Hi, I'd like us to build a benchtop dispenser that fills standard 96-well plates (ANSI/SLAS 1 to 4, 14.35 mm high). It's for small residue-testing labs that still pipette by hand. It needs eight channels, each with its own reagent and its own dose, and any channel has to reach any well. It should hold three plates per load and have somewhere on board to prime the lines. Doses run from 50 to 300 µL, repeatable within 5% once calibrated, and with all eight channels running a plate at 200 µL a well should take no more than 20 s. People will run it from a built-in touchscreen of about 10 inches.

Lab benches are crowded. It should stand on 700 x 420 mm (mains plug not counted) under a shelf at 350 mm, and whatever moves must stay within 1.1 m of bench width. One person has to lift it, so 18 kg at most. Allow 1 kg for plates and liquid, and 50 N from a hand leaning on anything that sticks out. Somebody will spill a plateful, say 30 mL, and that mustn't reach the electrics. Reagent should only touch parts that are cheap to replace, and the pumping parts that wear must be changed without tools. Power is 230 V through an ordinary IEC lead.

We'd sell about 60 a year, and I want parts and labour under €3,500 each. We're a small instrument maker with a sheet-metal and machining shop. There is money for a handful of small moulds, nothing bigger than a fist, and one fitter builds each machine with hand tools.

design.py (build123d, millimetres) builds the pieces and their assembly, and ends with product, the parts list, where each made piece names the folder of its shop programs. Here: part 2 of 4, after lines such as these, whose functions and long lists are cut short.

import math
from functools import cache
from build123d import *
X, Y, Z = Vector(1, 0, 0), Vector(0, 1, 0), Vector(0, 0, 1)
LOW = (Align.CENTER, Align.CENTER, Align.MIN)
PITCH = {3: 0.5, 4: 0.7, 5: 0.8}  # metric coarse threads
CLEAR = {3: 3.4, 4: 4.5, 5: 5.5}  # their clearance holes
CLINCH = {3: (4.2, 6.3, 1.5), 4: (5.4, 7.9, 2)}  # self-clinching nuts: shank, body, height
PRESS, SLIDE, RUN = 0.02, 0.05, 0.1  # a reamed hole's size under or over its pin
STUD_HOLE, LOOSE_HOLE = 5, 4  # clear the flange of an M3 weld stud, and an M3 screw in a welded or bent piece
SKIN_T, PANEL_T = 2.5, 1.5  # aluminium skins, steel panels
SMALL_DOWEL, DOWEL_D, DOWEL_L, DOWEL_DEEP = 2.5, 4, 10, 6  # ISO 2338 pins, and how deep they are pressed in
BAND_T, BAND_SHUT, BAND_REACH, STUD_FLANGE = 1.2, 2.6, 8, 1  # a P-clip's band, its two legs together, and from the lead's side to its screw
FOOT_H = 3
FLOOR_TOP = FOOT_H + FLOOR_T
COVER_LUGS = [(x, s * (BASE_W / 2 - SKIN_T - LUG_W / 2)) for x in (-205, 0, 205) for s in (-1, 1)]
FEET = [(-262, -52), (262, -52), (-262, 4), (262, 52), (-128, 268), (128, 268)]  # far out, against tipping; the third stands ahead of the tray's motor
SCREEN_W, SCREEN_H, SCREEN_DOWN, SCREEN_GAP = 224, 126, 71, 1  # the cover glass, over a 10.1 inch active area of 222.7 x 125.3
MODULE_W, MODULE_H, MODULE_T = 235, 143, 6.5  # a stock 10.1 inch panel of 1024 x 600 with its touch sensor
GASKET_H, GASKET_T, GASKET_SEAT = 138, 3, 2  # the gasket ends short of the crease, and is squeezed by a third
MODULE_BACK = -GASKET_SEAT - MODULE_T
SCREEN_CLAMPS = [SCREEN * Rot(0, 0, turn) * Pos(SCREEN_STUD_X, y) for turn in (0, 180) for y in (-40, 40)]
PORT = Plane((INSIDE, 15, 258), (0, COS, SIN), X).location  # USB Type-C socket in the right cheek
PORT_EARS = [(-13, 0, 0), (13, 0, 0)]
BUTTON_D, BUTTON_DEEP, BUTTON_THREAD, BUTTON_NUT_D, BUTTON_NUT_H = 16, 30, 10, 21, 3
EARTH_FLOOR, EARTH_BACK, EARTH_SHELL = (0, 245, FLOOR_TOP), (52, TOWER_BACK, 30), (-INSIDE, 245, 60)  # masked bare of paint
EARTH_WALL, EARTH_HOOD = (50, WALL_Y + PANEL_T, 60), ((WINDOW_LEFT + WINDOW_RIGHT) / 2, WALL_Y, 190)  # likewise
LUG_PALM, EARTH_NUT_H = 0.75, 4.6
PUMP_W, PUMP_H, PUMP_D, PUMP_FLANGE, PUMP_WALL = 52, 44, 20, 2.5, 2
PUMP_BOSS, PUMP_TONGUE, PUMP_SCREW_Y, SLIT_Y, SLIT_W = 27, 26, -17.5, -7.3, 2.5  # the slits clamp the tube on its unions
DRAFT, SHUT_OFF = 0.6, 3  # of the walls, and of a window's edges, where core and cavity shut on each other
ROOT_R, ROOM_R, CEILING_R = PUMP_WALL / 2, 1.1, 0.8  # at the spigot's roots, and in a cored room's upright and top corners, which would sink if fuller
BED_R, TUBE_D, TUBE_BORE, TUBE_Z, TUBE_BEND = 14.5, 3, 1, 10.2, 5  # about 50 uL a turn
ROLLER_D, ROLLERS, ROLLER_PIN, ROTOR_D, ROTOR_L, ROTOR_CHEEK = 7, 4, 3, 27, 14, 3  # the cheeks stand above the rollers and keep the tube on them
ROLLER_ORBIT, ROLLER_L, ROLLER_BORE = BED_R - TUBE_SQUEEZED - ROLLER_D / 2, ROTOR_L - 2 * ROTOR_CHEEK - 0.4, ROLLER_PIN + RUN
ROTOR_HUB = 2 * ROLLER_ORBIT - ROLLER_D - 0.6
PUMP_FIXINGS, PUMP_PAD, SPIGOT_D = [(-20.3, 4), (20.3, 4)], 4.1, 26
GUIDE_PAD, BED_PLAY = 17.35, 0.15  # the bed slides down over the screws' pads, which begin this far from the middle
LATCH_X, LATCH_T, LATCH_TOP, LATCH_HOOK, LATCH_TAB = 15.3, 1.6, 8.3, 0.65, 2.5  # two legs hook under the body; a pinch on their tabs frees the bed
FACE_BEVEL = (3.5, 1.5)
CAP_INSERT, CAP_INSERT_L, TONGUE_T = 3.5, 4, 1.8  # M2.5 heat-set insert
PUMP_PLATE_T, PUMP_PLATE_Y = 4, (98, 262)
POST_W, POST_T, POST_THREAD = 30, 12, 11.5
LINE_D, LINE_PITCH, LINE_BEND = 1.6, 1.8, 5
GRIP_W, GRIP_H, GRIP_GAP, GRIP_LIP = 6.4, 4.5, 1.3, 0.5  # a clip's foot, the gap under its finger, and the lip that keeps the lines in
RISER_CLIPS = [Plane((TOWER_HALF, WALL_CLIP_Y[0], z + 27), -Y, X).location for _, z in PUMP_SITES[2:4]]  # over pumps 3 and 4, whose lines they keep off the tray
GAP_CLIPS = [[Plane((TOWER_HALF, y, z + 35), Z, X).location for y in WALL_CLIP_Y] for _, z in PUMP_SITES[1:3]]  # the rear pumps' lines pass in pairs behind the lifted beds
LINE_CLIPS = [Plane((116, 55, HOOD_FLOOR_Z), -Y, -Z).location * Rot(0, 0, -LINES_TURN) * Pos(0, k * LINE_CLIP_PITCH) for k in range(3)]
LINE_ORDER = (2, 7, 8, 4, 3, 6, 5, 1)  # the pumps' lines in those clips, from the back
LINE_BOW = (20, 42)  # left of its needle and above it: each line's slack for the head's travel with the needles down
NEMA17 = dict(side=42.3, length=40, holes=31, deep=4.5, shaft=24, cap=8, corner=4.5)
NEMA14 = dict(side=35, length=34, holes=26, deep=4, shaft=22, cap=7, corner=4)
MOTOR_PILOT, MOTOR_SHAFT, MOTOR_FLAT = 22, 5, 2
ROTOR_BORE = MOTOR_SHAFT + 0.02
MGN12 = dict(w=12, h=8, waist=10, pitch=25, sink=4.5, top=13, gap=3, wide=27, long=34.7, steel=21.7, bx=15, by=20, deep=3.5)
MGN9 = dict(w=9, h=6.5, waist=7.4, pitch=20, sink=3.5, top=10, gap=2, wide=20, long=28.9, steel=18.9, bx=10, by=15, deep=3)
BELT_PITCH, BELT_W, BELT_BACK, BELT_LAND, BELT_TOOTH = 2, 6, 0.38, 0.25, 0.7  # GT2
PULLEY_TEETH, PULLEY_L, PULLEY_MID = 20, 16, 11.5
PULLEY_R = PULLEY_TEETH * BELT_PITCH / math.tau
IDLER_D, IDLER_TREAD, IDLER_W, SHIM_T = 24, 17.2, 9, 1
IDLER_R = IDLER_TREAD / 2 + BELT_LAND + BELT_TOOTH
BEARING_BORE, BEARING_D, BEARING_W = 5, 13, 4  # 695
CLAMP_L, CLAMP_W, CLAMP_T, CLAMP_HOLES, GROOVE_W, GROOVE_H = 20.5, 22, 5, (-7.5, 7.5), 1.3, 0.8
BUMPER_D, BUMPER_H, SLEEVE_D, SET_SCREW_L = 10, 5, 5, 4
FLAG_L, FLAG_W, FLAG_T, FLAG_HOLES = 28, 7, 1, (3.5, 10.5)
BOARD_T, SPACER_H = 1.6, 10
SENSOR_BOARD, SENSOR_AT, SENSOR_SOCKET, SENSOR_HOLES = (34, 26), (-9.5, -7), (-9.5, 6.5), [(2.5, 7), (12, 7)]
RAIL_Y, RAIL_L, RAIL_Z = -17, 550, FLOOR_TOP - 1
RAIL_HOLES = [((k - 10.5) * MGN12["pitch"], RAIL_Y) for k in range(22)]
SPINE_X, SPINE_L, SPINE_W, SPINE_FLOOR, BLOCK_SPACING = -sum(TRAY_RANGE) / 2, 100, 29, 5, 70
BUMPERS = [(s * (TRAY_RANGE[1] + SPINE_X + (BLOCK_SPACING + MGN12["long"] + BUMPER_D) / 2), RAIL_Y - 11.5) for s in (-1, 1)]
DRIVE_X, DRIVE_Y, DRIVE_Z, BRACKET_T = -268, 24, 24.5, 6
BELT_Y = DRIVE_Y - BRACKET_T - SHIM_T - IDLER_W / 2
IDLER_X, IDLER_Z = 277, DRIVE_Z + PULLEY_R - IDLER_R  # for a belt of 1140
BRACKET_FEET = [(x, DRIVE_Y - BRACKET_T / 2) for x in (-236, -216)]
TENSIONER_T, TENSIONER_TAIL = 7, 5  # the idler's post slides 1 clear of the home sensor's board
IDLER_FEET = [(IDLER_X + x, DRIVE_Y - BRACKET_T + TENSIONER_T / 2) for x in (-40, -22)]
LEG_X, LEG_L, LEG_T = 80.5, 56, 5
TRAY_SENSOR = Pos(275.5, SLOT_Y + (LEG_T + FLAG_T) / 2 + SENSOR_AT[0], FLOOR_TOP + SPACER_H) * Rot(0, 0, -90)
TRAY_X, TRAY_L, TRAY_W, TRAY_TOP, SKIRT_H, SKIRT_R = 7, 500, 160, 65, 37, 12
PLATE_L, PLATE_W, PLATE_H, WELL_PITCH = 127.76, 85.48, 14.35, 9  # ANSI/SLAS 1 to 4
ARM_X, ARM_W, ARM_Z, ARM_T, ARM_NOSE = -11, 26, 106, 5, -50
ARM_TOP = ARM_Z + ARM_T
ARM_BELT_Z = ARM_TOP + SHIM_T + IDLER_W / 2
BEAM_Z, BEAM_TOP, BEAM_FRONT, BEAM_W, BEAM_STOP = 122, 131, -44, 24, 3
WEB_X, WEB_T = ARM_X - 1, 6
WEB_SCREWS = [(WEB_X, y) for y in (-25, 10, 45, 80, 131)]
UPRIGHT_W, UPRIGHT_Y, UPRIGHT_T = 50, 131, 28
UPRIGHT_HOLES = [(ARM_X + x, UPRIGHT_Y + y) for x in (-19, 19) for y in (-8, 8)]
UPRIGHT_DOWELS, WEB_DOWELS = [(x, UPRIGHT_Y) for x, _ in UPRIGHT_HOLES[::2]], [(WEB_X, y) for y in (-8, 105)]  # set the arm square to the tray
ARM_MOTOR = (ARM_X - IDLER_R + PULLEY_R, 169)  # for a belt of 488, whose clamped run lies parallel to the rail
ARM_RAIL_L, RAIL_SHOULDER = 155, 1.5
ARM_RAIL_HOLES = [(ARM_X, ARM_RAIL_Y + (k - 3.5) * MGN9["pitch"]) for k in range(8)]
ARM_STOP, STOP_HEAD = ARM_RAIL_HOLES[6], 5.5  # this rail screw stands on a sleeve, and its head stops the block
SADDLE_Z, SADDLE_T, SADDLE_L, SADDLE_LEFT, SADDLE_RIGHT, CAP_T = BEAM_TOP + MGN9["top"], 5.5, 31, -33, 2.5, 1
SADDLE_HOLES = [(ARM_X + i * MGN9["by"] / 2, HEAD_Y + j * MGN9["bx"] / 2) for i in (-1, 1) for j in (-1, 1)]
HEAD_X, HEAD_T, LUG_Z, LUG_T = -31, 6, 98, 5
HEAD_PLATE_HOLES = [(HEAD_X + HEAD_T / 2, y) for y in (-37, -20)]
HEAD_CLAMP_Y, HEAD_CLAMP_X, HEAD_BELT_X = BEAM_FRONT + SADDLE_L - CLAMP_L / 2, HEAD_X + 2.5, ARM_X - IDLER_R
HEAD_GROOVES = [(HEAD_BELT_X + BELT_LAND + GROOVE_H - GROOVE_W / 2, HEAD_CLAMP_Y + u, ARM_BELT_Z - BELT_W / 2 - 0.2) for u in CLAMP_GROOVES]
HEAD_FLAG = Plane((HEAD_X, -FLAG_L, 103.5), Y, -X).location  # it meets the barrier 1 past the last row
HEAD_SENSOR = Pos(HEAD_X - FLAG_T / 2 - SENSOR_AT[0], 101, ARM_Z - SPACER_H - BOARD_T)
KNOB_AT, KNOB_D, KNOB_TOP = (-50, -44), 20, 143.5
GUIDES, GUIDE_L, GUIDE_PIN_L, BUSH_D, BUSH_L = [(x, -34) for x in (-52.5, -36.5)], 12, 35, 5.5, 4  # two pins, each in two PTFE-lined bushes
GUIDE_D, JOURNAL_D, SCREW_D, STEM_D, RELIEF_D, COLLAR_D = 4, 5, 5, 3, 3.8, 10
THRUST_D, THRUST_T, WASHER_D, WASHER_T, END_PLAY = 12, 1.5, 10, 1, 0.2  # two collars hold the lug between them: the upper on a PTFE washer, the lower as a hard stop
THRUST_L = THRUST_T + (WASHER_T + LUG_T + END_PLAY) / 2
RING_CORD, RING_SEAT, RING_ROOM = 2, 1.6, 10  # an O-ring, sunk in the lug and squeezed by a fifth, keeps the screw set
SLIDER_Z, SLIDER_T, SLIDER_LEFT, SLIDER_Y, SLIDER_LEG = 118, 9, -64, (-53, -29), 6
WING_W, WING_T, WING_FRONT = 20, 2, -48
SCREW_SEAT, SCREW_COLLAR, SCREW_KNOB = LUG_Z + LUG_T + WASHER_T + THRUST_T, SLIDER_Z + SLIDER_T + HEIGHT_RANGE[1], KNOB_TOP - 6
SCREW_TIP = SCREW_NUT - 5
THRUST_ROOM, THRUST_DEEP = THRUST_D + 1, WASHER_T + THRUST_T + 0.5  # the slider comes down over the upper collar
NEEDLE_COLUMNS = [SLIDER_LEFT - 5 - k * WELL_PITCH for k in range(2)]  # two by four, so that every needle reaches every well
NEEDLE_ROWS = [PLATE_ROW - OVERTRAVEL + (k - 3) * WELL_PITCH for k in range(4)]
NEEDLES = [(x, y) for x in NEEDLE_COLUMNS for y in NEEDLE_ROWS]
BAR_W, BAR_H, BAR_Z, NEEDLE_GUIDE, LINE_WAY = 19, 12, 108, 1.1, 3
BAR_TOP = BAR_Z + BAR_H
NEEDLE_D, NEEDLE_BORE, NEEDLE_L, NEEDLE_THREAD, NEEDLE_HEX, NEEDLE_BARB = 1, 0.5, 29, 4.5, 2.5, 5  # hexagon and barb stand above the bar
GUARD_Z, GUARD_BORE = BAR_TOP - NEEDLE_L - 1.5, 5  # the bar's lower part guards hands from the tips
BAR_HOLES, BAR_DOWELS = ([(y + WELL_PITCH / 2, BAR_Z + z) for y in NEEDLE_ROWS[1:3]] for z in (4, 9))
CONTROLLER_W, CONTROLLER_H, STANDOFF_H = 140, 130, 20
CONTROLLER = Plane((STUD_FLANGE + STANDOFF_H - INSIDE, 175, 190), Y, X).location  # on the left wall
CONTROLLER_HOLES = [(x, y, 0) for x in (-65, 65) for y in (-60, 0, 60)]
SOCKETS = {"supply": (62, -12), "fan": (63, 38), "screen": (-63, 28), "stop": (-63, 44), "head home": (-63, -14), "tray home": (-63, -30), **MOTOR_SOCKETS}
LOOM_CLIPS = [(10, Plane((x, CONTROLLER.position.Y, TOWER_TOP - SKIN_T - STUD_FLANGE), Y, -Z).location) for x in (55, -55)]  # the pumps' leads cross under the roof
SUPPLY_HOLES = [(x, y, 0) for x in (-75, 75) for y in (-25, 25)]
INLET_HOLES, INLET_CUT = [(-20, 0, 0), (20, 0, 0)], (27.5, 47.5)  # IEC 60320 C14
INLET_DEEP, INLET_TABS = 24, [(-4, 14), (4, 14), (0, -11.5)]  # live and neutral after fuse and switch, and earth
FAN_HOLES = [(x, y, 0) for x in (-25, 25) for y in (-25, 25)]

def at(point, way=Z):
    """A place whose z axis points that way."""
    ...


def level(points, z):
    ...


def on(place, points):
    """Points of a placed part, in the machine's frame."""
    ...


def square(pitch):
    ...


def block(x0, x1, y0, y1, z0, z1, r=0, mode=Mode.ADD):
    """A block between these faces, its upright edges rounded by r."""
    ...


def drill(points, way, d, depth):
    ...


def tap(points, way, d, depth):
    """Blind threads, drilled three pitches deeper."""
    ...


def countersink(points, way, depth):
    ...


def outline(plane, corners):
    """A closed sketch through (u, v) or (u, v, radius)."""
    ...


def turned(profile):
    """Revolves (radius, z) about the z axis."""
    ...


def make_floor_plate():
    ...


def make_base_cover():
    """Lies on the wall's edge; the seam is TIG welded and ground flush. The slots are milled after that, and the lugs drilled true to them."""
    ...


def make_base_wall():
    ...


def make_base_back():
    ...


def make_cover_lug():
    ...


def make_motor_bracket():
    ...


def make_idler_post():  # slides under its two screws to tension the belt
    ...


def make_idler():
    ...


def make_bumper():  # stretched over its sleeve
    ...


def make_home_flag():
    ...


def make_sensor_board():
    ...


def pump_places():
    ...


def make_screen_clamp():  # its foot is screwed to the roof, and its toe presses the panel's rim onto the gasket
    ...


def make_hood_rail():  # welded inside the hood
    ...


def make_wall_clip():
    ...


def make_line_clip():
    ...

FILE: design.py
def make_controller():
    with BuildPart() as board:
        with BuildSketch():
            Rectangle(CONTROLLER_W, CONTROLLER_H)
            with Locations(*CONTROLLER_HOLES):
                Circle(1.6, mode=Mode.SUBTRACT)
        extrude(amount=BOARD_T)
    return board.part


# ---- Arm and head

def make_upright():
    x0, x1, y0, y1 = ARM_X - UPRIGHT_W / 2, ARM_X + UPRIGHT_W / 2, UPRIGHT_Y - UPRIGHT_T / 2, UPRIGHT_Y + UPRIGHT_T / 2
    with BuildPart() as upright:
        block(x0, x1, y0, y1, FLOOR_TOP, ARM_Z)
        extrude(outline(Plane.XZ.offset(-y1), [(x, z, 7) for x, z in ((x0 + 12, FLOOR_TOP + 12), (x1 - 12, FLOOR_TOP + 12), (x1 - 12, ARM_Z - 12), (x0 + 12, ARM_Z - 12))]), UPRIGHT_T, mode=Mode.SUBTRACT)
        tap(level(UPRIGHT_HOLES, FLOOR_TOP), Z, 4, POST_THREAD)
        tap(level(UPRIGHT_HOLES, ARM_Z), -Z, 4, 8.5)
        for z, way in ((FLOOR_TOP, Z), (ARM_Z, -Z)):
            drill(level(UPRIGHT_DOWELS, z), way, DOWEL_D - PRESS, DOWEL_DEEP)
    return upright.part


def make_arm_plate():
    x, wide, root, tail = ARM_W / 2, UPRIGHT_W / 2, UPRIGHT_Y - UPRIGHT_T / 2, ARM_MOTOR[1] + 23
    with BuildPart() as plate:
        extrude(outline(Plane.XY.offset(ARM_Z).shift_origin((ARM_X, 0, ARM_Z)), [
            (-x, ARM_NOSE), (x, ARM_NOSE), (x, root, 4.5), (wide, root, 3), (wide, tail, 3), (-wide, tail, 3), (-wide, root, 3), (-x, root, 4.5)]), ARM_T)
        with Locations((ARM_X, ARM_NOSE, ARM_Z)):
            Cylinder(x, ARM_T, align=LOW)
        with BuildSketch(Plane.XY.offset(ARM_Z)):  # a NEMA 14 motor slides in these to tension the belt
            with Locations(ARM_MOTOR):
                SlotCenterToCenter(4, MOTOR_PILOT + 0.3, rotation=90)
                with Locations(*square(NEMA14["holes"])):
                    SlotCenterToCenter(4, CLEAR[3], rotation=90)
        extrude(amount=ARM_T, mode=Mode.SUBTRACT)
        drill([(ARM_X, ARM_NOSE, ARM_Z)], Z, 5, ARM_T)
        drill(on(HEAD_SENSOR, level(SENSOR_HOLES, SPACER_H + BOARD_T)), Z, 3, ARM_T)
        drill(level(UPRIGHT_HOLES, ARM_Z), Z, CLEAR[4], ARM_T)
        countersink(level(WEB_SCREWS, ARM_Z), Z, ARM_T)
        drill(level(UPRIGHT_DOWELS, ARM_Z), Z, DOWEL_D + SLIDE, ARM_T)
        drill(level(WEB_DOWELS, ARM_Z), Z, SMALL_DOWEL + SLIDE, ARM_T)
    return plate.part


def make_arm_beam():
    x0, x1, stop, back = ARM_X - BEAM_W / 2, ARM_X + BEAM_W / 2, BEAM_FRONT + BEAM_STOP, UPRIGHT_Y + UPRIGHT_T / 2
    with BuildPart() as beam:
        block(x0, x1, BEAM_FRONT, back, BEAM_Z, BEAM_TOP - 4)
        extrude(outline(Plane.XY.offset(BEAM_Z), [(x0, BEAM_FRONT), (x1 - 3, BEAM_FRONT), (x1 - 3, back), (x0 + 3, back), (x0 + 3, stop, 2.8), (x0, stop)]), BEAM_TOP - BEAM_Z)  # seat for a 9 mm profile rail
        block(x0 + 3, ARM_X - MGN9["w"] / 2, stop + 12, back, BEAM_TOP, BEAM_TOP + RAIL_SHOULDER)  # the rail's datum side bears on this
        block(x0, x1 - 3, BEAM_FRONT, stop, BEAM_Z, SADDLE_Z - 0.5)  # front stop
        block(WEB_X - WEB_T / 2, WEB_X + WEB_T / 2, ARM_NOSE + IDLER_D / 2 + 4, back, ARM_TOP, BEAM_Z)  # the web stands between the belt's runs
        tap(level(ARM_RAIL_HOLES, BEAM_TOP), -Z, 3, 6)
        tap(level(WEB_SCREWS, ARM_TOP), Z, 3, 6.5)
        drill(level(WEB_DOWELS, ARM_TOP), Z, SMALL_DOWEL - PRESS, DOWEL_DEEP)
    return beam.part


def make_saddle():
    top = SADDLE_Z + SADDLE_T
    with BuildPart() as saddle:
        block(SADDLE_LEFT, SADDLE_RIGHT, BEAM_FRONT, BEAM_FRONT + SADDLE_L, SADDLE_Z, top)
        block(ARM_X + MGN9["wide"] / 2 + 0.3, SADDLE_RIGHT, BEAM_FRONT, BEAM_FRONT + SADDLE_L, SADDLE_Z - 4, SADDLE_Z)
        countersink(level(SADDLE_HOLES + HEAD_PLATE_HOLES, top), -Z, SADDLE_T)
    return saddle.part


def make_head_cap():
    with BuildPart() as cap:
        block(SADDLE_LEFT, SADDLE_RIGHT, BEAM_FRONT, BEAM_FRONT + SADDLE_L, SADDLE_Z + SADDLE_T, SADDLE_Z + SADDLE_T + CAP_T, 1)
    return cap.part


def make_head_plate():
    front, back, right = HEAD_CLAMP_Y - CLAMP_L / 2, HEAD_CLAMP_Y + CLAMP_L / 2, HEAD_X + HEAD_T
    edge, step = ARM_BELT_Z - BELT_W / 2, ARM_BELT_Z + BELT_W / 2 + 1
    x, y = KNOB_AT
    with BuildPart() as plate:
        block(HEAD_X, right, BEAM_FRONT, back, LUG_Z, SADDLE_Z)
        block(right, HEAD_BELT_X - BELT_BACK, front, back, edge, step)  # pad for the belt's back
        extrude(outline(Plane.YZ.offset(HEAD_CLAMP_X), [(front - 3.5, LUG_Z), (back, LUG_Z), (back, edge), (front - 3.5, edge, 3.5)]), HEAD_T, mode=Mode.SUBTRACT)  # seat for the clamp
        extrude(outline(Plane.XY.offset(LUG_Z), [(HEAD_X, BEAM_FRONT), (HEAD_X - 3, BEAM_FRONT, 4.5), (HEAD_X - 11, y - 7, 8), (x - 7, y - 7, 6.5), (x - 7, SLIDER_Y[1], 3), (HEAD_X, SLIDER_Y[1])]), LUG_T)
        drill([(x, y, LUG_Z)], Z, JOURNAL_D + RUN, LUG_T)
        drill([(x, y, LUG_Z)], Z, RING_ROOM, RING_SEAT - END_PLAY)  # seat for the O-ring
        drill(level(GUIDES, LUG_Z), Z, GUIDE_D - PRESS, LUG_T)
        drill(on(HEAD_FLAG, [(u, 0, 0) for u in FLAG_HOLES]), X, CLEAR[3], HEAD_T)
        tap(level(HEAD_PLATE_HOLES, SADDLE_Z), -Z, 3, 6)
    return plate.part


def make_head_clamp():  # reaches under the belt's edge and draws its teeth against the head plate's pad
    land, foot, edge = HEAD_BELT_X + BELT_LAND, ARM_X - ARM_W / 2 - 0.6, HEAD_GROOVES[0][2]
    low, top = HEAD_FLAG.position.Z - 3.5, ARM_BELT_Z + BELT_W / 2 + 0.5
    with BuildPart() as clamp:
        extrude(outline(Plane.XZ.offset(-HEAD_CLAMP_Y), [
            (HEAD_CLAMP_X, low), (foot, low), (foot, ARM_TOP + 0.6), (land + 4, ARM_TOP + 0.6), (land + 4, top), (land, top), (land, edge), (HEAD_CLAMP_X, edge)]), CLAMP_L / 2, both=True)
        drill(HEAD_GROOVES, Z, GROOVE_W, top - edge)
        drill(on(HEAD_FLAG, [(u, 0, 0) for u in FLAG_HOLES]), X, 3, 10)
    return clamp.part


def make_height_screw():  # a lock nut on its stem clamps the two thrust collars against its shoulder
    r, stem, thread = KNOB_D / 2, STEM_D / 2, SCREW_D / 2
    steps = [(SCREW_D, SCREW_SEAT + 0.5), (RELIEF_D, SCREW_COLLAR - 2), (COLLAR_D, SCREW_COLLAR), (0, SCREW_KNOB)]
    shaft = [(d / 2, z) for (d, low), (_, high) in zip(steps, steps[1:]) for z in (low, high)]
    with BuildPart() as screw:
        turned([(0, SCREW_TIP), (stem - 0.3, SCREW_TIP), (stem, SCREW_TIP + 0.3), (stem, SCREW_SEAT), (thread - 0.5, SCREW_SEAT), *shaft,
                (r - 0.5, SCREW_KNOB), (r, SCREW_KNOB + 0.5), (r, KNOB_TOP - 0.5), (r - 0.5, KNOB_TOP), (0, KNOB_TOP)])
    return screw.part


def make_thrust_collar():  # two meet in the lug's bore, and turn with the screw
    bore, journal = (STEM_D + SLIDE) / 2, JOURNAL_D / 2
    with BuildPart() as collar:
        turned([(bore, 0), (THRUST_D / 2, 0), (THRUST_D / 2, THRUST_T), (journal, THRUST_T), (journal, THRUST_L - 0.3), (journal - 0.3, THRUST_L), (bore, THRUST_L)])
    return collar.part


def wing_slots():
    """Open to the left, the way that the needle bar comes off with its lines."""
    tip = SLIDER_LEFT - WING_W
    with BuildSketch(Plane.XY.offset(SLIDER_Z + SLIDER_T), mode=Mode.PRIVATE) as slots:
        with Locations(*[((tip + NEEDLE_COLUMNS[0]) / 2, y) for y in NEEDLE_ROWS if y > WING_FRONT]):
            SlotCenterToCenter(NEEDLE_COLUMNS[0] - tip, LINE_WAY)
    return slots.sketch


def make_slider():
    top, (front, back), right, tip = SLIDER_Z + SLIDER_T, SLIDER_Y, HEAD_X - 0.2, SLIDER_LEFT - WING_W
    with BuildPart() as slider:
        block(SLIDER_LEFT, right, front, back, SLIDER_Z, top)
        block(SLIDER_LEFT + SLIDER_LEG, right, GUIDES[0][1] - 4.5, back, top, SLIDER_Z + GUIDE_L)  # boss for the bushes
        block(SLIDER_LEFT, SLIDER_LEFT + SLIDER_LEG, front, back, BAR_Z, SLIDER_Z)
        extrude(outline(Plane.XY.offset(top), [(KNOB_AT[0], front), (KNOB_AT[0], back), (tip, back), (tip, WING_FRONT), (SLIDER_LEFT, WING_FRONT, 4.5), (SLIDER_LEFT, front)]), WING_T, dir=-Z)
        extrude(wing_slots(), -WING_T, mode=Mode.SUBTRACT)
        drill([(*KNOB_AT, top)], -Z, SCREW_D, SLIDER_T)
        drill([(*KNOB_AT, SLIDER_Z)], Z, THRUST_ROOM, THRUST_DEEP)
        drill(level(GUIDES, SLIDER_Z), Z, BUSH_D, GUIDE_L)
        drill([(SLIDER_LEFT, y, z) for y, z in BAR_HOLES], X, 3, SLIDER_LEG)
        drill([(SLIDER_LEFT, y, z) for y, z in BAR_DOWELS], X, SMALL_DOWEL - PRESS, DOWEL_L / 2)
    return slider.part


def make_needle_bar():  # comes off its dowels with all eight lines
    with BuildPart() as bar:
        block(SLIDER_LEFT - BAR_W, SLIDER_LEFT, NEEDLE_ROWS[0] - 4, NEEDLE_ROWS[-1] + 4, GUARD_Z, BAR_Z, 2)  # guard
        fillet(bar.edges().group_by(Axis.Z)[0], 1)
        block(SLIDER_LEFT - BAR_W, SLIDER_LEFT, NEEDLE_ROWS[0] - 4, NEEDLE_ROWS[-1] + 4, BAR_Z, BAR_TOP)
        drill(level(NEEDLES, GUARD_Z), Z, GUARD_BORE, BAR_Z - GUARD_Z)
        drill(level(NEEDLES, BAR_Z), Z, NEEDLE_GUIDE, BAR_H)  # centre the needles at the ANSI/SLAS 4 well pitch
        tap(level(NEEDLES, BAR_TOP), -Z, 3, NEEDLE_THREAD + 1)
        drill([(SLIDER_LEFT, y, z) for y, z in BAR_HOLES], -X, CLEAR[3], BAR_W)
        drill([(SLIDER_LEFT, y, z) for y, z in BAR_DOWELS], -X, SMALL_DOWEL + SLIDE, DOWEL_L / 2 + 1)
    return bar.part


# ---- Pump heads: three mouldings, each drawn along z. The bed slides down onto the tube and latches.

def both_sides(corners, z0, z1, taper=DRAFT):
    """A drafted prism and its mirror image."""
    for s in (-1, 1):
        extrude(outline(Plane.XY.offset(z0), [(s * x, *rest) for x, *rest in corners]), z1 - z0, taper=taper)


def bevel_face():
    """Bevels the face's upright edges."""
    x, (wide, deep) = PUMP_W / 2, FACE_BEVEL
    for s in (-1, 1):
        extrude(outline(Plane.XZ, [(s * (x - wide), PUMP_D), (s * x, PUMP_D), (s * x, PUMP_D - deep)]), PUMP_H, both=True, mode=Mode.SUBTRACT)


def pump_blocks(wall=0.0):
    """The two lower corners of the body, which the tube lies on; with a wall, the room inside them."""
    x0, x1, y0, y1 = PUMP_TONGUE / 2 + 0.5 + wall, PUMP_W / 2 - wall, wall - PUMP_H / 2, SLIT_Y - SLIT_W / 2 - wall
    r, outer = (ROOM_R, ROOM_R) if wall else (0.8, 3)
    with BuildPart() as corners:
        both_sides([(x0, y0, r), (x1, y0, outer), (x1, y1, r), (x0, y1, r)], 0, PUMP_D - wall)
    return corners.part


def pump_body_hollows():
    """What the core of the body's mould forms."""
    inner, catch, mouth = LATCH_X - LATCH_HOOK - 0.25, LATCH_X + LATCH_T + 0.25, LATCH_X + LATCH_T + LATCH_HOOK + 0.4
    low, top = -PUMP_H / 2 - 2, SLIT_Y - SLIT_W / 2 + 0.5
    with BuildPart() as hollows:
        add(pump_blocks(PUMP_WALL))
        fillet(hollows.edges().group_by(Axis.Z)[-1], CEILING_R)
        both_sides([(inner, low), (catch, low), (catch, low + 6), (mouth, low + 7), (mouth, top), (inner, top)], 0, LATCH_TOP + 0.2, SHUT_OFF)  # ways for the bed's legs
        with Locations((0, PUMP_SCREW_Y)):
            Cone(1.9, 1.75, PUMP_D - CAP_INSERT_L - 4, align=LOW)
    return hollows.part


def make_pump_body():
    x, y, pilot, end = PUMP_W / 2, PUMP_H / 2, MOTOR_PILOT / 2, 0.3 - SKIN_T - PUMP_PLATE_T
    guide = x - PUMP_WALL - 0.1
    with BuildPart() as body:
        with BuildSketch():
            RectangleRounded(PUMP_W + 2, PUMP_H + 1.5, 3.5)
        extrude(amount=PUMP_FLANGE, taper=DRAFT)
        add(pump_blocks())
        with BuildSketch():  # floor between the corners
            with Locations((0, 1 - y)):
                Rectangle(PUMP_TONGUE + 3, 1.8)
        extrude(amount=PUMP_D - 0.5, taper=DRAFT)
        with BuildSketch():  # ledges close the slits behind the tube
            with Locations((0.9 - x, SLIT_Y - 0.6), (x - 0.9, SLIT_Y - 0.6)):
                Rectangle(1.4, SLIT_W + 0.9)
        extrude(amount=TUBE_Z - TUBE_D / 2, taper=DRAFT)
        with Locations((0, PUMP_SCREW_Y)):
            Cone(3.7, 3.5, PUMP_D, align=LOW)
        both_sides([(u, v, 1.5) for u, v in ((GUIDE_PAD, -2), (guide, -2), (guide, 10), (GUIDE_PAD, 10))], PUMP_FLANGE, PUMP_PAD, SHUT_OFF)  # lean like the bed's notches
        bevel_face()
        turned([(pilot, 0), (SPIGOT_D / 2, 0), (SPIGOT_D / 2 - 0.07, end), (pilot + 0.37, end), (pilot + 0.07, end + 0.3)])  # centres the body on the NEMA 17 pilot
        fillet(body.edges().filter_by(GeomType.CIRCLE).filter_by(lambda e: e.arc_center.length < 0.01), ROOT_R)  # the spigot's roots
        add(pump_body_hollows(), mode=Mode.SUBTRACT)
        drill([(0, PUMP_SCREW_Y, PUMP_D)], -Z, CAP_INSERT, CAP_INSERT_L + 2)
        drill([(0, 0, 0)], Z, 12, PUMP_FLANGE)
        drill(level(PUMP_FIXINGS, 0), Z, CLEAR[3] + 0.2, PUMP_PAD)
    return body.part


def bed_section(wall=0.0):
    x, top, low, r = PUMP_W / 2 - wall, PUMP_H / 2 - wall, SLIT_Y + SLIT_W / 2 + wall, BED_R + wall
    below, above = (ROOM_R, ROOM_R) if wall else (0.6, 3)
    with BuildSketch(Plane.XY.offset(PUMP_FLANGE), mode=Mode.PRIVATE) as section:
        add(outline(Plane.XY, [(-x, low, below), (x, low, below), (x, top, above), (-x, top, above)]))
        Circle(r, mode=Mode.SUBTRACT)
        Rectangle(2 * r, 20, align=(Align.CENTER, Align.MAX), mode=Mode.SUBTRACT)
        fillet(section.vertices().filter_by(lambda v: abs(abs(v.X) - r) < 0.01 and abs(v.Y - low) < 0.01), TUBE_BEND - TUBE_D / 2 - wall)
    return section.sketch


def pump_bed_hollows():
    """What the core of the bed's mould forms."""
    left, right, low = GUIDE_PAD - BED_PLAY, PUMP_W / 2 - PUMP_WALL, SLIT_Y + SLIT_W / 2 - 0.5
    with BuildPart() as hollows:
        extrude(bed_section(PUMP_WALL), PUMP_D - BED_PLAY - PUMP_FLANGE - PUMP_WALL, taper=DRAFT)
        fillet(hollows.edges().group_by(Axis.Z)[-1], CEILING_R)
        both_sides([(left, low), (right, low), (right, -2), (left, -2)], PUMP_FLANGE, PUMP_PAD + 2, SHUT_OFF)  # notches pass the pads and their screws
    return hollows.part


def latch_legs():
    """Their flanks lean like their ways in the body, so that each hook catches equally deep over its height."""
    back, hook, catch, root = LATCH_X + LATCH_T, LATCH_X + LATCH_T + LATCH_HOOK, -PUMP_H / 2, Plane.XY.offset(PUMP_FLANGE)
    with BuildPart() as legs:
        extrude(outline(root, [(LATCH_X, -3), (back, -3), (back, catch), (hook, catch), (hook, catch - 0.5), (back - 0.2, catch - LATCH_TAB), (LATCH_X, catch - LATCH_TAB)]), LATCH_TOP - PUMP_FLANGE)
        draft(legs.faces().filter_by(lambda f: abs(f.normal_at().X) > 0.5), root, SHUT_OFF)
        draft(legs.faces().filter_by(Axis.Y), root, DRAFT)
        mirror(about=Plane.YZ)
    return legs.part


def make_pump_bed():
    with BuildPart() as bed:
        extrude(bed_section(), PUMP_D - BED_PLAY - PUMP_FLANGE, taper=DRAFT)
        add(latch_legs())
        bevel_face()
        add(pump_bed_hollows(), mode=Mode.SUBTRACT)
    return bed.part


def pump_cap_hollows():
    """What the core of the cap's mould forms."""
    with BuildPart() as hollows:
        with Locations((0, 0, PUMP_D)):
            Cone(10.5, 9.5, 3.5, align=LOW)
    return hollows.part


def make_pump_cap():  # stays on while a tube is changed; its rim laps the bed
    r = PUMP_BOSS / 2
    with BuildPart() as cap:
        with BuildSketch(Plane.XY.offset(PUMP_D)):
            Circle(LATCH_X - 0.1)
            Rectangle(PUMP_TONGUE, PUMP_H / 2, align=(Align.CENTER, Align.MAX))
        extrude(amount=TONGUE_T, taper=2)
        revolve(outline(Plane.XZ, [(BED_R - 1.6, PUMP_D), (BED_R - 0.1, PUMP_D), (BED_R - 0.3, PUMP_D - 1.5), (BED_R - 1.5, PUMP_D - 1.5)]), Axis.Z, 180)  # seats in the bed
        turned([(0, PUMP_D), (r, PUMP_D), (r - 0.1, PUMP_D + 2.8), (r - 1.6, PUMP_D + 4.2), (r - 2, PUMP_D + 4.2), (r - 2.1, PUMP_D + 5.2), (r - 2.5, PUMP_D + 5.5), (0, PUMP_D + 5.5)])
        add(pump_cap_hollows(), mode=Mode.SUBTRACT)
        drill([(0, PUMP_SCREW_Y, PUMP_D)], Z, 3, TONGUE_T)
        with Locations((0, PUMP_SCREW_Y, PUMP_D + TONGUE_T - 1.3)):  # for ISO 10642 M2.5
            Cone(1.5, 2.8, 1.3, align=LOW, mode=Mode.SUBTRACT)
    return cap.part


def roller_places():
    return [Rot(0, 0, 45 + 360 * k / ROLLERS) * Pos(ROLLER_ORBIT, 0) for k in range(ROLLERS)]


def make_rotor():
    end, cheek, hub, r = ROTOR_L / 2, ROTOR_L / 2 - ROTOR_CHEEK, ROTOR_HUB / 2, ROTOR_D / 2
    half = [(ROTOR_BORE / 2, end), (r - 0.3, end), (r, end - 0.3), (r, cheek), (hub, cheek)]
    with BuildPart() as rotor:
        turned(half + [(u, -z) for u, z in half[::-1]])
        drill([p.position - Z * end for p in roller_places()], Z, ROLLER_PIN - PRESS, ROTOR_L)
        drill([(0, 0, 0)], Y, 3, r)
    return rotor.part


def make_roller():
    end, r, bore = ROLLER_L / 2, ROLLER_D / 2, ROLLER_BORE / 2
    with BuildPart() as roller:
        turned([(bore, -end), (r, -end), (r, end - 0.3), (r - 0.3, end), (bore, end)])
    return roller.part


# ---- Bought parts

def hex_socket(z, across, depth):
    with BuildSketch(Plane.XY.offset(z), mode=Mode.PRIVATE) as socket:
        RegularPolygon(across / 2, 6, major_radius=False)
    extrude(socket.sketch, -depth, mode=Mode.SUBTRACT)


def shank(d, length):
    return [(d / 2, 0.12 * d - length), (0.38 * d, -length), (0, -length)]

@cache
def make_cap_screw(d, length):  # ISO 4762
    r, key = {3: (2.75, 2.5), 4: (3.5, 3)}[d]
    with BuildPart() as screw:
        turned([(0, d), (r - 0.3, d), (r, d - 0.3), (r, 0), (d / 2, 0), *shank(d, length)])
        hex_socket(d, key, d / 2)
    return screw.part


@cache
def make_button_screw(d, length):  # ISO 7380
    r, high, key = 0.95 * d, 0.55 * d, {3: 2, 4: 2.5, 5: 3}[d]
    with BuildPart() as screw:
        turned([(0, high), (0.4 * r, high), (0.9 * r, 0.4 * high), (r, 0.15 * high), (r, 0), (d / 2, 0), *shank(d, length)])
        hex_socket(high, key, 0.6 * high)
    return screw.part


@cache
def make_sunk_screw(length, d=3, head=6.72):  # ISO 10642
    with BuildPart() as screw:
        turned([(0, 0), (head / 2, 0), (d / 2, (d - head) / 2), *shank(d, length)])
        hex_socket(0, 2 * d / 3, d / 3)
    return screw.part


def make_set_screw():  # ISO 4026 M3
    with BuildPart() as screw:
        turned([(0, 0), (1.5, 0), *shank(3, SET_SCREW_L)])
        hex_socket(0, 1.5, 1.2)
    return screw.part


@cache
def make_nut(d, flange=0, collar=0):  # ISO 4032; with a flange, DIN 6923; with a collar for the nylon insert, ISO 10511
    across, high, flanged = {3: (5.5, 2.4, 4), 4: (7, 3.2, EARTH_NUT_H)}[d]
    with BuildPart() as nut:
        with BuildSketch():
            RegularPolygon(across / 2, 6, major_radius=False)
        extrude(amount=flanged if flange else high)
        if flange:
            Cylinder(flange / 2, 1, align=LOW)
        if collar:
            Cylinder(across / 2 - 0.3, collar, align=LOW)
        Hole(d / 2)
    return nut.part


@cache
def make_sleeve(outside, bore, z0, z1):  # rings, spacers and inserts
    with BuildPart() as sleeve:
        turned([(bore / 2, z0), (outside / 2, z0), (outside / 2, z1), (bore / 2, z1)])
    return sleeve.part


@cache
def make_clinch_nut(d):
    neck, body, high = CLINCH[d]
    with BuildPart() as nut:
        turned([(d / 2, -0.9), (neck / 2, -0.9), (neck / 2, 0), (body / 2, 0), (body / 2, high), (d / 2, high)])
    return nut.part


def make_clinch_stud(d, length):  # its flush head sinks into the sheet
    r = d / 2
    with BuildPart() as stud:
        turned([(0, 0), (r, 0), (r, length - 0.5), (r - 0.5, length), (0, length)])
    return stud.part


@cache
def make_dowel(d, length):  # ISO 2338
    with BuildPart() as pin:
        Cylinder(d / 2, length, align=LOW)
        chamfer(pin.edges().filter_by(GeomType.CIRCLE), d / 10)
    return pin.part


@cache
def make_weld_stud(d):  # ISO 13918 PT, 8 long
    r = d / 2
    with BuildPart() as stud:
        turned([(0, 0), (r + 0.75, 0), (r + 0.75, STUD_FLANGE), (r, STUD_FLANGE), (r, 7.7), (r - 0.3, 8), (0, 8)])
    return stud.part


def make_standoff():
    flats = 5.5
    with BuildPart() as standoff:
        Cylinder(0.59 * flats, STANDOFF_H, align=LOW)
        chamfer(standoff.edges().filter_by(GeomType.CIRCLE), 0.08 * flats)
        with BuildSketch():
            RegularPolygon(flats / 2, 6, major_radius=False, rotation=30)
        extrude(amount=STANDOFF_H, mode=Mode.INTERSECT)
        Cylinder(1.5, STANDOFF_H, align=LOW, mode=Mode.SUBTRACT)
    return standoff.part


def make_needle():  # its hexagon seats on top of the bar and sets the tip's height; the line goes onto the bare barb above
    bore, stem, end = NEEDLE_BORE / 2, 0.55, NEEDLE_HEX + NEEDLE_BARB
    with BuildPart() as needle:
        with BuildSketch():
            RegularPolygon(5 / 2, 6, major_radius=False)
        extrude(amount=NEEDLE_HEX)
        turned([(0, -NEEDLE_L), (NEEDLE_D / 2, -NEEDLE_L), (NEEDLE_D / 2, -NEEDLE_THREAD), (1.5, -NEEDLE_THREAD), (1.5, 0), (stem, 0), (stem, end - 2), (0.7, end - 2), (0.4, end), (0, end)])
        Hole(bore)
    return needle.part


def make_o_ring():
    with BuildPart() as ring:
        Torus((JOURNAL_D + RING_CORD) / 2, RING_CORD / 2)
    return ring.part


@cache
def make_p_clip(d):
    t, screw, r, b = BAND_T, d / 2 + BAND_REACH, (d + BAND_T) / 2, 1 + BAND_T / 2
    axis, leg, end = r + t / 2, BAND_SHUT - t / 2, screw + 5
    fall = math.degrees(math.asin((axis - leg - b) / (r + b)))
    bend = (r + b) * math.cos(math.radians(fall))
    with BuildPart() as clip:
        with BuildLine(Plane.XZ) as path:
            Line((end, t / 2), (0, t / 2))
            CenterArc((0, axis), r, -90, -270 - fall)
            CenterArc((bend, leg + b), b, 180 - fall, 90 + fall)
            Line((bend, leg), (end, leg))
        with BuildSketch(Plane((end, 0, t / 2), Y, -X)):
            Rectangle(10, t)
        sweep(path=path.line)
        drill([(screw, 0, 0)], Z, 4.4, 3 * t)
        fillet(clip.edges().filter_by(Axis.Z).group_by(Axis.X)[-1], 4)
    return clip.part


def make_foot():
    with BuildPart() as foot:
        turned([(0, 0), (10, 0), (8.4, -FOOT_H), (0, -FOOT_H)])
    return foot.part


def make_ring_terminal():
    with BuildPart() as terminal:
        Cylinder(4, LUG_PALM, align=LOW)
        block(0, 9, -2, 2, 0, LUG_PALM)
        with Locations(at((8, 0, 2.15), X)):
            Cylinder(2.15, 9, align=LOW)
        drill([(0, 0, 0)], Z, 4.3, LUG_PALM)
    return terminal.part


def make_receptacle():  # its sleeve covers the whole tab
    with BuildPart() as receptacle:
        block(-1.9, 1.9, -3.6, 3.6, -18, 0, 1)
        block(-0.39, 0.39, -2.4, 2.4, -8, 0, mode=Mode.SUBTRACT)  # its rolled springs pinch the tab
        drill([(0, 0, -18)], Z, 2.6, 9)
    return receptacle.part


def motor_slice(motor, z0, z1):
    with BuildSketch(Plane.XY.offset(z0), mode=Mode.PRIVATE) as plan:
        Rectangle(motor["side"], motor["side"])
        chamfer(plan.vertices(), motor["corner"])
    extrude(plan.sketch, z1 - z0)


def make_motor_caps(motor):
    side, length, cap = motor["side"], motor["length"], motor["cap"]
    with BuildPart() as caps:
        motor_slice(motor, -cap, 0)
        motor_slice(motor, -length, cap + 1 - length)
        Cylinder(MOTOR_PILOT / 2, 2, align=LOW)
        block(-8, 8, -side / 2 - 4, -side / 2, 1 - length, 7 - length)  # keyed socket for the lead
        block(-6.5, 6.5, -side / 2 - 4, -side / 2 - 1, 2.5 - length, 5.5 - length, mode=Mode.SUBTRACT)
        drill([(0, 0, 2)], -Z, MOTOR_SHAFT + 0.1, cap + 1)
        drill(square(motor["holes"]), -Z, 3, motor["deep"])
    return caps.part


def make_motor_stator(motor):
    with BuildPart() as stator:
        motor_slice(motor, motor["cap"] + 1 - motor["length"], -motor["cap"])
    return stator.part


def make_motor_shaft(motor):
    end, r = motor["shaft"], MOTOR_SHAFT / 2
    with BuildPart() as shaft:
        turned([(0, 1.2 - motor["cap"]), (r, 1.2 - motor["cap"]), (r, end - 0.3), (r - 0.3, end), (0, end)])
        block(-r, r, MOTOR_FLAT, r, end - 15, end, mode=Mode.SUBTRACT)
    return shaft.part


def rail_section(rail, play=0.0):
    w, n, h = rail["w"] / 2 + play, rail["waist"] / 2 + play, rail["h"]
    half = [(w, 0), (w, 0.45 * h), (n, 0.58 * h), (n, 0.68 * h), (w, 0.8 * h), (w, h + play)]
    return outline(Plane.YZ, half + [(-u, v) for u, v in half[::-1]])


def make_rail(rail, length, count):
    holes = [((k - (count - 1) / 2) * rail["pitch"], 0, rail["h"]) for k in range(count)]
    with BuildPart() as bar:
        extrude(rail_section(rail), length / 2, both=True)
        drill(holes, -Z, 3.5, rail["h"])
        drill(holes, -Z, 6, rail["sink"])
    return bar.part


def block_holes(rail):
    return [(i * rail["bx"] / 2, j * rail["by"] / 2, rail["top"]) for i in (-1, 1) for j in (-1, 1)]


def make_rail_block(rail):
    with BuildPart() as runner:
        block(-rail["steel"] / 2, rail["steel"] / 2, -rail["wide"] / 2, rail["wide"] / 2, rail["gap"], rail["top"])
        block(-rail["long"] / 2, rail["long"] / 2, 0.3 - rail["wide"] / 2, rail["wide"] / 2 - 0.3, rail["gap"], rail["top"] - 0.5)  # end caps and wipers
        extrude(rail_section(rail, 0.1), rail["long"], both=True, mode=Mode.SUBTRACT)
        drill(block_holes(rail), -Z, 3, rail["deep"])
    return runner.part


def make_pulley():
    r, hub = PULLEY_R - BELT_LAND, PULLEY_MID - IDLER_W / 2 + 1
    with BuildPart() as pulley:
        turned([(2.5, 0), (8, 0), (8, hub), (r, hub), (r, PULLEY_L - 1), (8, PULLEY_L - 1), (8, PULLEY_L), (2.5, PULLEY_L)])
        with BuildSketch(Plane.XY.offset(hub)):
            with PolarLocations(r, PULLEY_TEETH):
                RectangleRounded(2 * BELT_TOOTH + 0.1, 1.25, 0.4)
        extrude(amount=PULLEY_L - 1 - hub, mode=Mode.SUBTRACT)
        drill([(0, 0, 3.5)], Y, 3, 8)
    return pulley.part


def belt_path(span):
    """The loop's length, and the point that lies s along it from the top of the pulley and h outside the pitch line."""
    idler = Vector(span, PULLEY_R - IDLER_R)
    lean = 2 * math.atan2(idler.Y, span)
    far, near = IDLER_R * (math.pi - lean), PULLEY_R * (math.pi + lean)
    length = 2 * span + far + near

    def point(s, h):
        s %= length
        if s <= span:
            return Vector(s, PULLEY_R + h)
        if s <= span + far:
            centre, r, a = idler, IDLER_R, math.pi / 2 - (s - span) / IDLER_R
        elif s <= 2 * span + far:
            centre, r, a = idler - Vector(math.cos(lean), math.sin(lean)) * (s - span - far), IDLER_R, lean - math.pi / 2
        else:
            centre, r, a = Vector(), PULLEY_R, math.pi / 2 + (length - s) / PULLEY_R
        return centre + Vector(math.cos(a), math.sin(a)) * (r + h)

    return length, (span, span + far, 2 * span + far, length), point


def belt_teeth(span, clamp):
    length = belt_path(span)[0]
    count = round(length / BELT_PITCH)
    return [(clamp + (k + 0.5) * length / count) % length for k in range(count)]


def pulley_turn(span, clamp):
    """Degrees that bring the pulley's grooves to the belt's teeth."""
    return math.degrees((belt_path(span)[0] - max(belt_teeth(span, clamp))) / PULLEY_R)


def make_belt(span, clamp):
    _, (a, b, c, d), point = belt_path(span)
    form = [(-0.6, -BELT_LAND), (-0.35, -BELT_LAND - BELT_TOOTH), (0.35, -BELT_LAND - BELT_TOOTH), (0.6, -BELT_LAND)]
    back = lambda *places: [point(s, BELT_BACK) for s in places]
    with BuildPart() as belt:
        with BuildSketch():
            with BuildLine():
                Line(*back(0, a))
                ThreePointArc(*back(a, (a + b) / 2, b))
                Line(*back(b, c))
                ThreePointArc(*back(c, (c + d) / 2, 0))
            make_face()
            Polygon(*[point(s + u, h) for s in belt_teeth(span, clamp) for u, h in form][::-1], align=None, mode=Mode.SUBTRACT)
        extrude(amount=BELT_W / 2, both=True)
    return belt.part


def make_light_barrier():
    with BuildPart() as barrier:
        block(-6.6, 6.6, -3.2, 3.2, 0, 10.8)
        block(-2.5, 2.5, -3.2, 3.2, 3, 10.8, mode=Mode.SUBTRACT)
    return barrier.part


def make_microplate():
    x, y = PLATE_L / 2, PLATE_W / 2
    with BuildPart() as plate:
        block(-x, x, -y, y, 0, 2.4, 3.2)
        block(1 - x, x - 1, 1 - y, y - 1, 2.4, PLATE_H, 2.2)
        block(2.2 - x, x - 2.2, 2.2 - y, y - 2.2, 0, 2.4, 1, Mode.SUBTRACT)
        with BuildSketch(Plane.XY.offset(PLATE_H)):
            with GridLocations(WELL_PITCH, WELL_PITCH, 12, 8):
                Circle(3.4)
        extrude(amount=-10.7, mode=Mode.SUBTRACT)
    return plate.part


def make_screen_glass():  # toughened, 4.5 thick, cut to size and bonded to the panel by its supplier
    with BuildPart() as glass:
        block(-SCREEN_W / 2, SCREEN_W / 2, -SCREEN_H / 2, SCREEN_H / 2, -GASKET_SEAT, SKIN_T, 1)
    return glass.part


def make_screen_module():  # panel, and its computer on the back
    with BuildPart() as module:
        block(-MODULE_W / 2, MODULE_W / 2, -MODULE_H / 2, MODULE_H / 2, MODULE_BACK, -GASKET_SEAT)
        block(-80, 100, -25, 55, MODULE_BACK - 8.5, MODULE_BACK, 2)
    return module.part


def make_usb_socket():
    with BuildPart() as socket:
        block(-18, 18, -5, 5, -PANEL_T, 0, 4.5)
        block(-7, 7, -4.5, 4.5, -16, -PANEL_T, 2)
        with BuildSketch():  # its nose fills the wall's slot, so the mouth lies flush outside
            SlotOverall(12, 4.5)
        extrude(amount=SKIN_T)
        with BuildSketch(Plane.XY.offset(SKIN_T)):
            SlotOverall(8.4, 2.6)
            Rectangle(6.7, 0.7, mode=Mode.SUBTRACT)
        extrude(amount=-6.5, mode=Mode.SUBTRACT)
        drill(PORT_EARS, -Z, STUD_HOLE, PANEL_T)
    return socket.part


def make_stop_button():  # goes in from outside; a ring nut holds it from inside
    r = BUTTON_D / 2
    with BuildPart() as button:
        turned([(0, -BUTTON_DEEP), (r - 0.2, -BUTTON_DEEP), (r - 0.2, -BUTTON_THREAD), (r, -BUTTON_THREAD), (r, 0), (11, 0), (11, 6), (9, 6), (9, 9), (14.5, 9), (14.5, 15), (12, 19), (0, 19)])
    return button.part


def make_power_supply():
    with BuildPart() as supply:
        block(-107.5, 90.5, -57.5, 57.5, 0, 30)
        block(90.5, 107.5, -57.5, 57.5, 0, 1.5)
        block(90.5, 105.5, -43.5, 43.5, 1.5, 17)
        with Locations((98, 0, 17)):  # nine terminals between barriers
            with GridLocations(0, 9.5, 1, 10):
                Box(15, 1.5, 8, align=LOW)
            with GridLocations(0, 9.5, 1, 9):
                Cylinder(3.3, 2.5, align=LOW)
        block(90.5, 105.5, -43.5, 43.5, 25, 26)  # terminal cover
        with BuildSketch(Plane.XY.offset(30)):
            with GridLocations(10, 36, 17, 3):
                SlotOverall(28, 4, rotation=90)
        extrude(amount=-1, mode=Mode.SUBTRACT)
        drill(SUPPLY_HOLES, Z, 4, 4)
    return supply.part


def make_mains_inlet():
    with BuildPart() as inlet:
        block(-15.5, 15.5, -25.75, 25.75, 0, 3, 2)
        block(-25, 25, -6, 6, 0, 3, 5)
        block(0.2 - INLET_CUT[0] / 2, INLET_CUT[0] / 2 - 0.2, 0.2 - INLET_CUT[1] / 2, INLET_CUT[1] / 2 - 0.2, -INLET_DEEP, 0, 2.3)
        extrude(outline(Plane.XY.offset(3), [(-12.3, -21.8), (12.3, -21.8), (12.3, -10.2), (7.3, -5.2), (-7.3, -5.2), (-12.3, -10.2)]), -16.5, mode=Mode.SUBTRACT)
        with Locations((-7, -15.5, -14), (7, -15.5, -14), (0, -11.5, -14)):  # pins
            Box(2, 4, 15.5, align=LOW)
        with Locations(*level(INLET_TABS, -INLET_DEEP - 8)):
            Box(0.8, 4.8, 8, align=LOW)
        block(-11.5, 11.5, -3.2, 3.8, 3, 3.6)  # fuse drawer
        extrude(outline(Plane.XZ.offset(-14), [(-8.8, 3), (8.8, 3), (8.8, 6.6), (0, 4), (-8.8, 4)]), 6.3, both=True)  # rocker
        countersink(level(INLET_HOLES, 3), -Z, 3)
    return inlet.part


def make_fan():
    with BuildPart() as fan:
        for z in (0, 21):
            block(-30, 30, -30, 30, z, z + 4, 4)
        Cylinder(29.8, 25, align=LOW)
        drill([(0, 0, 0)], Z, 57, 25)
        drill(FAN_HOLES, Z, 4.3, 25)
        Cylinder(15.5, 24, align=LOW)
        with PolarLocations(22, 3):  # struts
            Box(15, 3.8, 3, align=LOW)
        with PolarLocations(21, 7):  # blades
            with Locations(Location((0, 0, 13.5), (50, 0, 0))):
                Box(12.5, 18, 1)
    return fan.part


def make_pump_tube():
    r, x = BED_R - TUBE_D / 2, PUMP_W / 2
    foot = r + TUBE_BEND
    with BuildPart() as tube:
        with BuildLine() as path:
            Line((x, SLIT_Y), (foot, SLIT_Y))
            RadiusArc((foot, SLIT_Y), (r, SLIT_Y + TUBE_BEND), TUBE_BEND)
            Line((r, SLIT_Y + TUBE_BEND), (r, 0))
            ThreePointArc((r, 0), (0, r), (-r, 0))
            Line((-r, 0), (-r, SLIT_Y + TUBE_BEND))
            RadiusArc((-r, SLIT_Y + TUBE_BEND), (-foot, SLIT_Y), TUBE_BEND)
            Line((-foot, SLIT_Y), (-x, SLIT_Y))
        with BuildSketch(Plane((x, SLIT_Y, 0), z_dir=X)):
            Circle(TUBE_D / 2)
            Circle(TUBE_BORE / 2, mode=Mode.SUBTRACT)
        sweep(path=path.wire())
    return tube.part


def make_union():  # its collar keeps the tube from creeping
    with BuildPart() as union:
        turned([(0.3, -4), (0.5, -4), (0.65, -2.5), (0.55, -2.5), (0.55, 0), (2, 0), (2, 0.8), (0.55, 0.8), (0.55, 2.5), (0.65, 2.5), (0.5, 4), (0.3, 4)])
    return union.part


# ---- Places and names

def fixed(points, way):
    """Places of screws, nuts and studs whose heads or ends point that way."""
    return [at(p, way) for p in points]


def moved(points, by):
    return [Vector(p) + by for p in points]


def copies(name, count, first=1):
    return [f"{name}-{k}" for k in range(first, first + count)]


def put(names, way, travel=30):
    return {"put": [names] if isinstance(names, str) else names, "from": list(way), "travel": travel}


def female(points, way, d, depth):
    return [{"male": False, "d": d, "pitch": PITCH[d], "from": list(p), "to": list(Vector(p) + way * depth)} for p in points]


def routed(corners, r):
    """A way through these corners, each rounded by r."""
    spots, way = [Vector(p) for p in corners], []
    for a, b, c in zip(spots, spots[1:], spots[2:]):
        back, ahead = (a - b).normalized(), (c - b).normalized()
        reach = min(r / math.tan(math.radians(back.get_angle(ahead) / 2)), 0.49 * (a - b).length if way else (a - b).length - 0.3, 0.49 * (c - b).length if c is not spots[-1] else (c - b).length - 0.3)
        way += [(b + back * reach, -back), (b + ahead * reach, ahead)]
    return [(spots[0], way[0][1]), *way, (spots[-1], way[-1][1])]


def cable(d, finish, on_frame, on_slider=()):
    return {"d": d, "finish": finish, "through": [[body, list(p), list(v)] for body, way in (("frame", on_frame), ("slider", on_slider)) for p, v in way]}


def lead(d, finish, corners, r=None):
    return cable(d, finish, routed(corners, r or 3.5 * d))


def sensor_lead(corners, across):
    """Three cores side by side: 3.3 V, signal and ground. They lie that way across the lead, as pins 1 to 3 do in both of its sockets."""
    return [lead(1.2, f"{colour} rubber", moved(corners, across * 0.9 * k), 8) for k, colour in ((-1, "red"), (0, "yellow"), (1, "black"))]


def socket(name, up=0):
    return (CONTROLLER * Pos(*SOCKETS[name], BOARD_T + up)).position


def motor_socket(place, motor, out=0):
    return (place * Pos(0, -motor["side"] / 2 - 2 - out, 4 - motor["length"])).position


def bundle(k, count, r):
    """The offset of one cable in a round bundle."""
    return r * math.cos(math.tau * (k + 0.5) / count), r * math.sin(math.tau * (k + 0.5) / count)


def clip_axis(clip):
    d, place = clip
    return (place * Pos(0, 0, BAND_T + d / 2)).position


def pump_lead(k, place):
    """From the motor up to the roof, across in the loom, and down to the controller."""
    (a, b), name, loom = bundle(k, 7, 3.47) if k < 7 else (0, 0), f"pump {k + 1}", clip_axis(LOOM_CLIPS[0])
    drop, side, y, z = motor_socket(place, NEMA17, 13), loom.X + 23 + a, loom.Y + b, loom.Z + a
    rise = [(side, y, drop.Z + 20)] if drop.Z < z - 80 else []
    return lead(3, "black rubber", [motor_socket(place, NEMA17), drop, (side, drop.Y, drop.Z), *rise, (side, y, z), (-side, y, z), socket(name, 30), socket(name)], 9.5)


def in_grip(place, slot, along):
    """The axis of a line in a wall clip or a line clip."""
    return (place * Pos(GRIP_W / 2 + (slot + 0.5) * LINE_PITCH, along, LINE_D / 2)).position


def liquid_line(k, place):
    """From a pump's front union through its clips on the wall and under the hood, then hanging slack to its needle."""
    outlet, ahead = on(place, [(-PUMP_W / 2 - out, SLIT_Y, TUBE_Z) for out in (1, 9.5)])
    pair, slot, wall = 1 - k % 2, LINE_ORDER.index(k + 1), []
    if k > 3:
        front, rear = GAP_CLIPS[k // 2 - 2]
        wall = [in_grip(rear, pair, -10), in_grip(front, pair, 7)]
    elif k > 1:
        wall = [in_grip(RISER_CLIPS[k - 2], pair, 9), in_grip(RISER_CLIPS[0], pair, pair - 7)]
    hood = [in_grip(LINE_CLIPS[0], slot, -32) - Z * 5, in_grip(LINE_CLIPS[0], slot, -8), in_grip(LINE_CLIPS[-1], slot, 6)]
    hanging = [(Vector(*NEEDLES[k], BAR_TOP + NEEDLE_HEX + high) - X * left, -Z) for left, high in (LINE_BOW, (0, 12), (0, 0.3))]
    return cable(LINE_D, "clear", routed([outlet, ahead, *wall, *hood], LINE_BEND), hanging)


if __name__ == "__main__":
    pumps, tray = pump_places(), Pos(TRAY_X, 0)
    pump_motors = [p * Pos(0, 0, -SKIN_T - PUMP_PLATE_T) for p in pumps]
    rotors = [p * Pos(0, 0, TUBE_Z) for p in pumps]
    tray_motor = Plane((DRIVE_X, DRIVE_Y, DRIVE_Z), Z, -Y).location
    head_motor = Pos(*ARM_MOTOR, ARM_Z) * Rot(0, 0, 180)
    tray_belt, tray_loop = Plane((DRIVE_X, BELT_Y, DRIVE_Z), X, -Y).location, (IDLER_X - DRIVE_X, LEG_X - DRIVE_X)
    head_belt, head_loop = Plane((*ARM_MOTOR, ARM_BELT_Z), -Y, -Z).location, (ARM_MOTOR[1] - ARM_NOSE, ARM_MOTOR[1] - HEAD_CLAMP_Y)
    pulleys = [tray_belt * Rot(0, 0, pulley_turn(*tray_loop)) * Rot(0, 180, 0) * Pos(0, 0, -PULLEY_MID), head_belt * Rot(0, 0, pulley_turn(*head_loop)) * Pos(0, 0, -PULLEY_MID)]
    shafts = [p * Pos(0, 0, (m.position - p.position).length) * Rot(0, 180, 0) for p, m in zip(pulleys, (tray_motor, head_motor))]
    idlers = [at((IDLER_X, BELT_Y, IDLER_Z), -Y), at((ARM_X, ARM_NOSE, ARM_BELT_Z))]
    bearings = [p * Pos(0, 0, z) for p in idlers for z in (-IDLER_W / 2, IDLER_W / 2 - BEARING_W)]
    sensors, arm_rail = [TRAY_SENSOR, HEAD_SENSOR], Pos(ARM_X, 0, BEAM_TOP)
    on_panel, on_floor, on_shell = Plane(EARTH_BACK, -X, -Y).location, Plane(EARTH_FLOOR, -Y, Z).location, Plane(EARTH_SHELL, -Z, X).location
    on_wall, on_apron = (Plane(p, -Z, Y).location for p in (EARTH_WALL, EARTH_HOOD))
    second = on_panel * Pos(0, 0, LUG_PALM + EARTH_NUT_H)  # the inlet's earth lies lowest, under a nut of its own
    stacked = lambda place, *turns: [place * Pos(0, 0, k * LUG_PALM) * Rot(0, 0, turn) for k, turn in enumerate(turns)]
    earths = [on_panel, *stacked(second, 0, 35), *stacked(on_floor, 0, -90, 70), on_shell * Pos(0, 0, STUD_FLANGE), *stacked(on_wall, 0, 180), on_apron]
    shell_studs = [p * Rot(180, 0, 0) for p in SCREEN_CLAMPS + [PORT * Pos(e) for e in PORT_EARS]]
    standoffs = [CONTROLLER * Pos(p) * Pos(0, 0, -STANDOFF_H) for p in CONTROLLER_HOLES]
    rail_screws = [p for p in ARM_RAIL_HOLES if p != ARM_STOP]
    rail_seat = BEAM_TOP + MGN9["h"] - MGN9["sink"]
    under = lambda points: fixed(level(points, FOOT_H), -Z)

    caps17, stator17, shaft17 = make_motor_caps(NEMA17), make_motor_stator(NEMA17), make_motor_shaft(NEMA17)
    body, bed, cap, rotor, roller, tube, union = make_pump_body(), make_pump_bed(), make_pump_cap(), make_rotor(), make_roller(), make_pump_tube(), make_union()
    foot, bumper, runner, pulley, idler = make_foot(), make_bumper(), make_rail_block(MGN12), make_pulley(), make_idler()
    flag, board, barrier, plate, needle = make_home_flag(), make_sensor_board(), make_light_barrier(), make_microplate(), make_needle()
    stud, terminal, set_screw, hood_rail, cover_lug = make_weld_stud(3), make_ring_terminal(), make_set_screw(), make_hood_rail(), make_cover_lug()
    standoff, receptacle, thrust_collar = make_standoff(), make_receptacle(), make_thrust_collar()
    screen_clamp, wall_clip, line_clip = make_screen_clamp(), make_wall_clip(), make_line_clip()

    assembly = Compound(children=[
        Location() * make_floor_plate(),  # Floor plate-1
        *[p * foot for p in fixed(level(FEET, FOOT_H), Z)],  # Foot
        Location() * make_base_cover(),  # Base cover-1
        Location() * make_base_wall(),  # Base wall-1
        Location() * make_base_back(),  # Base back-1
        *[Pos(x, y, FLOOR_TOP) * cover_lug for x, y in COVER_LUGS],  # Cover lug
        *[p * make_button_screw(3, 12) for p in under(COVER_LUGS)],  # Cover screw
        Pos(0, RAIL_Y, RAIL_Z) * make_rail(MGN12, RAIL_L, len(RAIL_HOLES)),  # Tray rail-1
        *[p * make_cap_screw(3, 8) for p in fixed(level(RAIL_HOLES, RAIL_Z + MGN12["h"] - MGN12["sink"]), Z)],  # Tray rail screw
        *[Pos(SPINE_X + s * BLOCK_SPACING / 2, RAIL_Y, RAIL_Z) * runner for s in (-1, 1)],  # Tray block
        *[p * make_sleeve(SLEEVE_D, 3.2, 0, BUMPER_H) for p in fixed(level(BUMPERS, FLOOR_TOP) + level([ARM_STOP], rail_seat), Z)],  # Stop sleeve
        *[p * bumper for p in fixed(level(BUMPERS, FLOOR_TOP), Z)],  # Bumper
        *[p * make_button_screw(3, 10) for p in fixed(level(BUMPERS, FLOOR_TOP + BUMPER_H), Z)],  # Bumper screw
        Location() * make_motor_bracket(),  # Motor bracket-1
        Location() * make_idler_post(),  # Idler post-1
        *[p * make_button_screw(3, 12) for p in under(BRACKET_FEET)],  # Bracket screw
        *[p * make_button_screw(3, 10) for p in fixed(level(IDLER_FEET, FLOOR_TOP + TENSIONER_TAIL), Z)],  # Tensioner screw
        *[p * caps17 for p in pump_motors + [tray_motor]],  # Motor caps
        *[p * stator17 for p in pump_motors + [tray_motor]],  # Motor stator
        *[p * shaft17 for p in pump_motors + shafts[:1]],  # Motor shaft
        *[tray_motor * Pos(p) * Pos(0, 0, BRACKET_T) * make_sunk_screw(10) for p in square(NEMA17["holes"])],  # Tray motor screw
        *[p * pulley for p in pulleys],  # Pulley
        *[p * at((0, MOTOR_FLAT + SET_SCREW_L, 3.5), Y) * set_screw for p in pulleys],  # Pulley set screw
        *[p * idler for p in idlers],  # Idler
        *[p * make_sleeve(7.6, BEARING_BORE, 0, BEARING_W) for p in bearings],  # Bearing inner ring
        *[p * make_sleeve(BEARING_D, 8.1, 0, BEARING_W) for p in bearings],  # Bearing outer ring
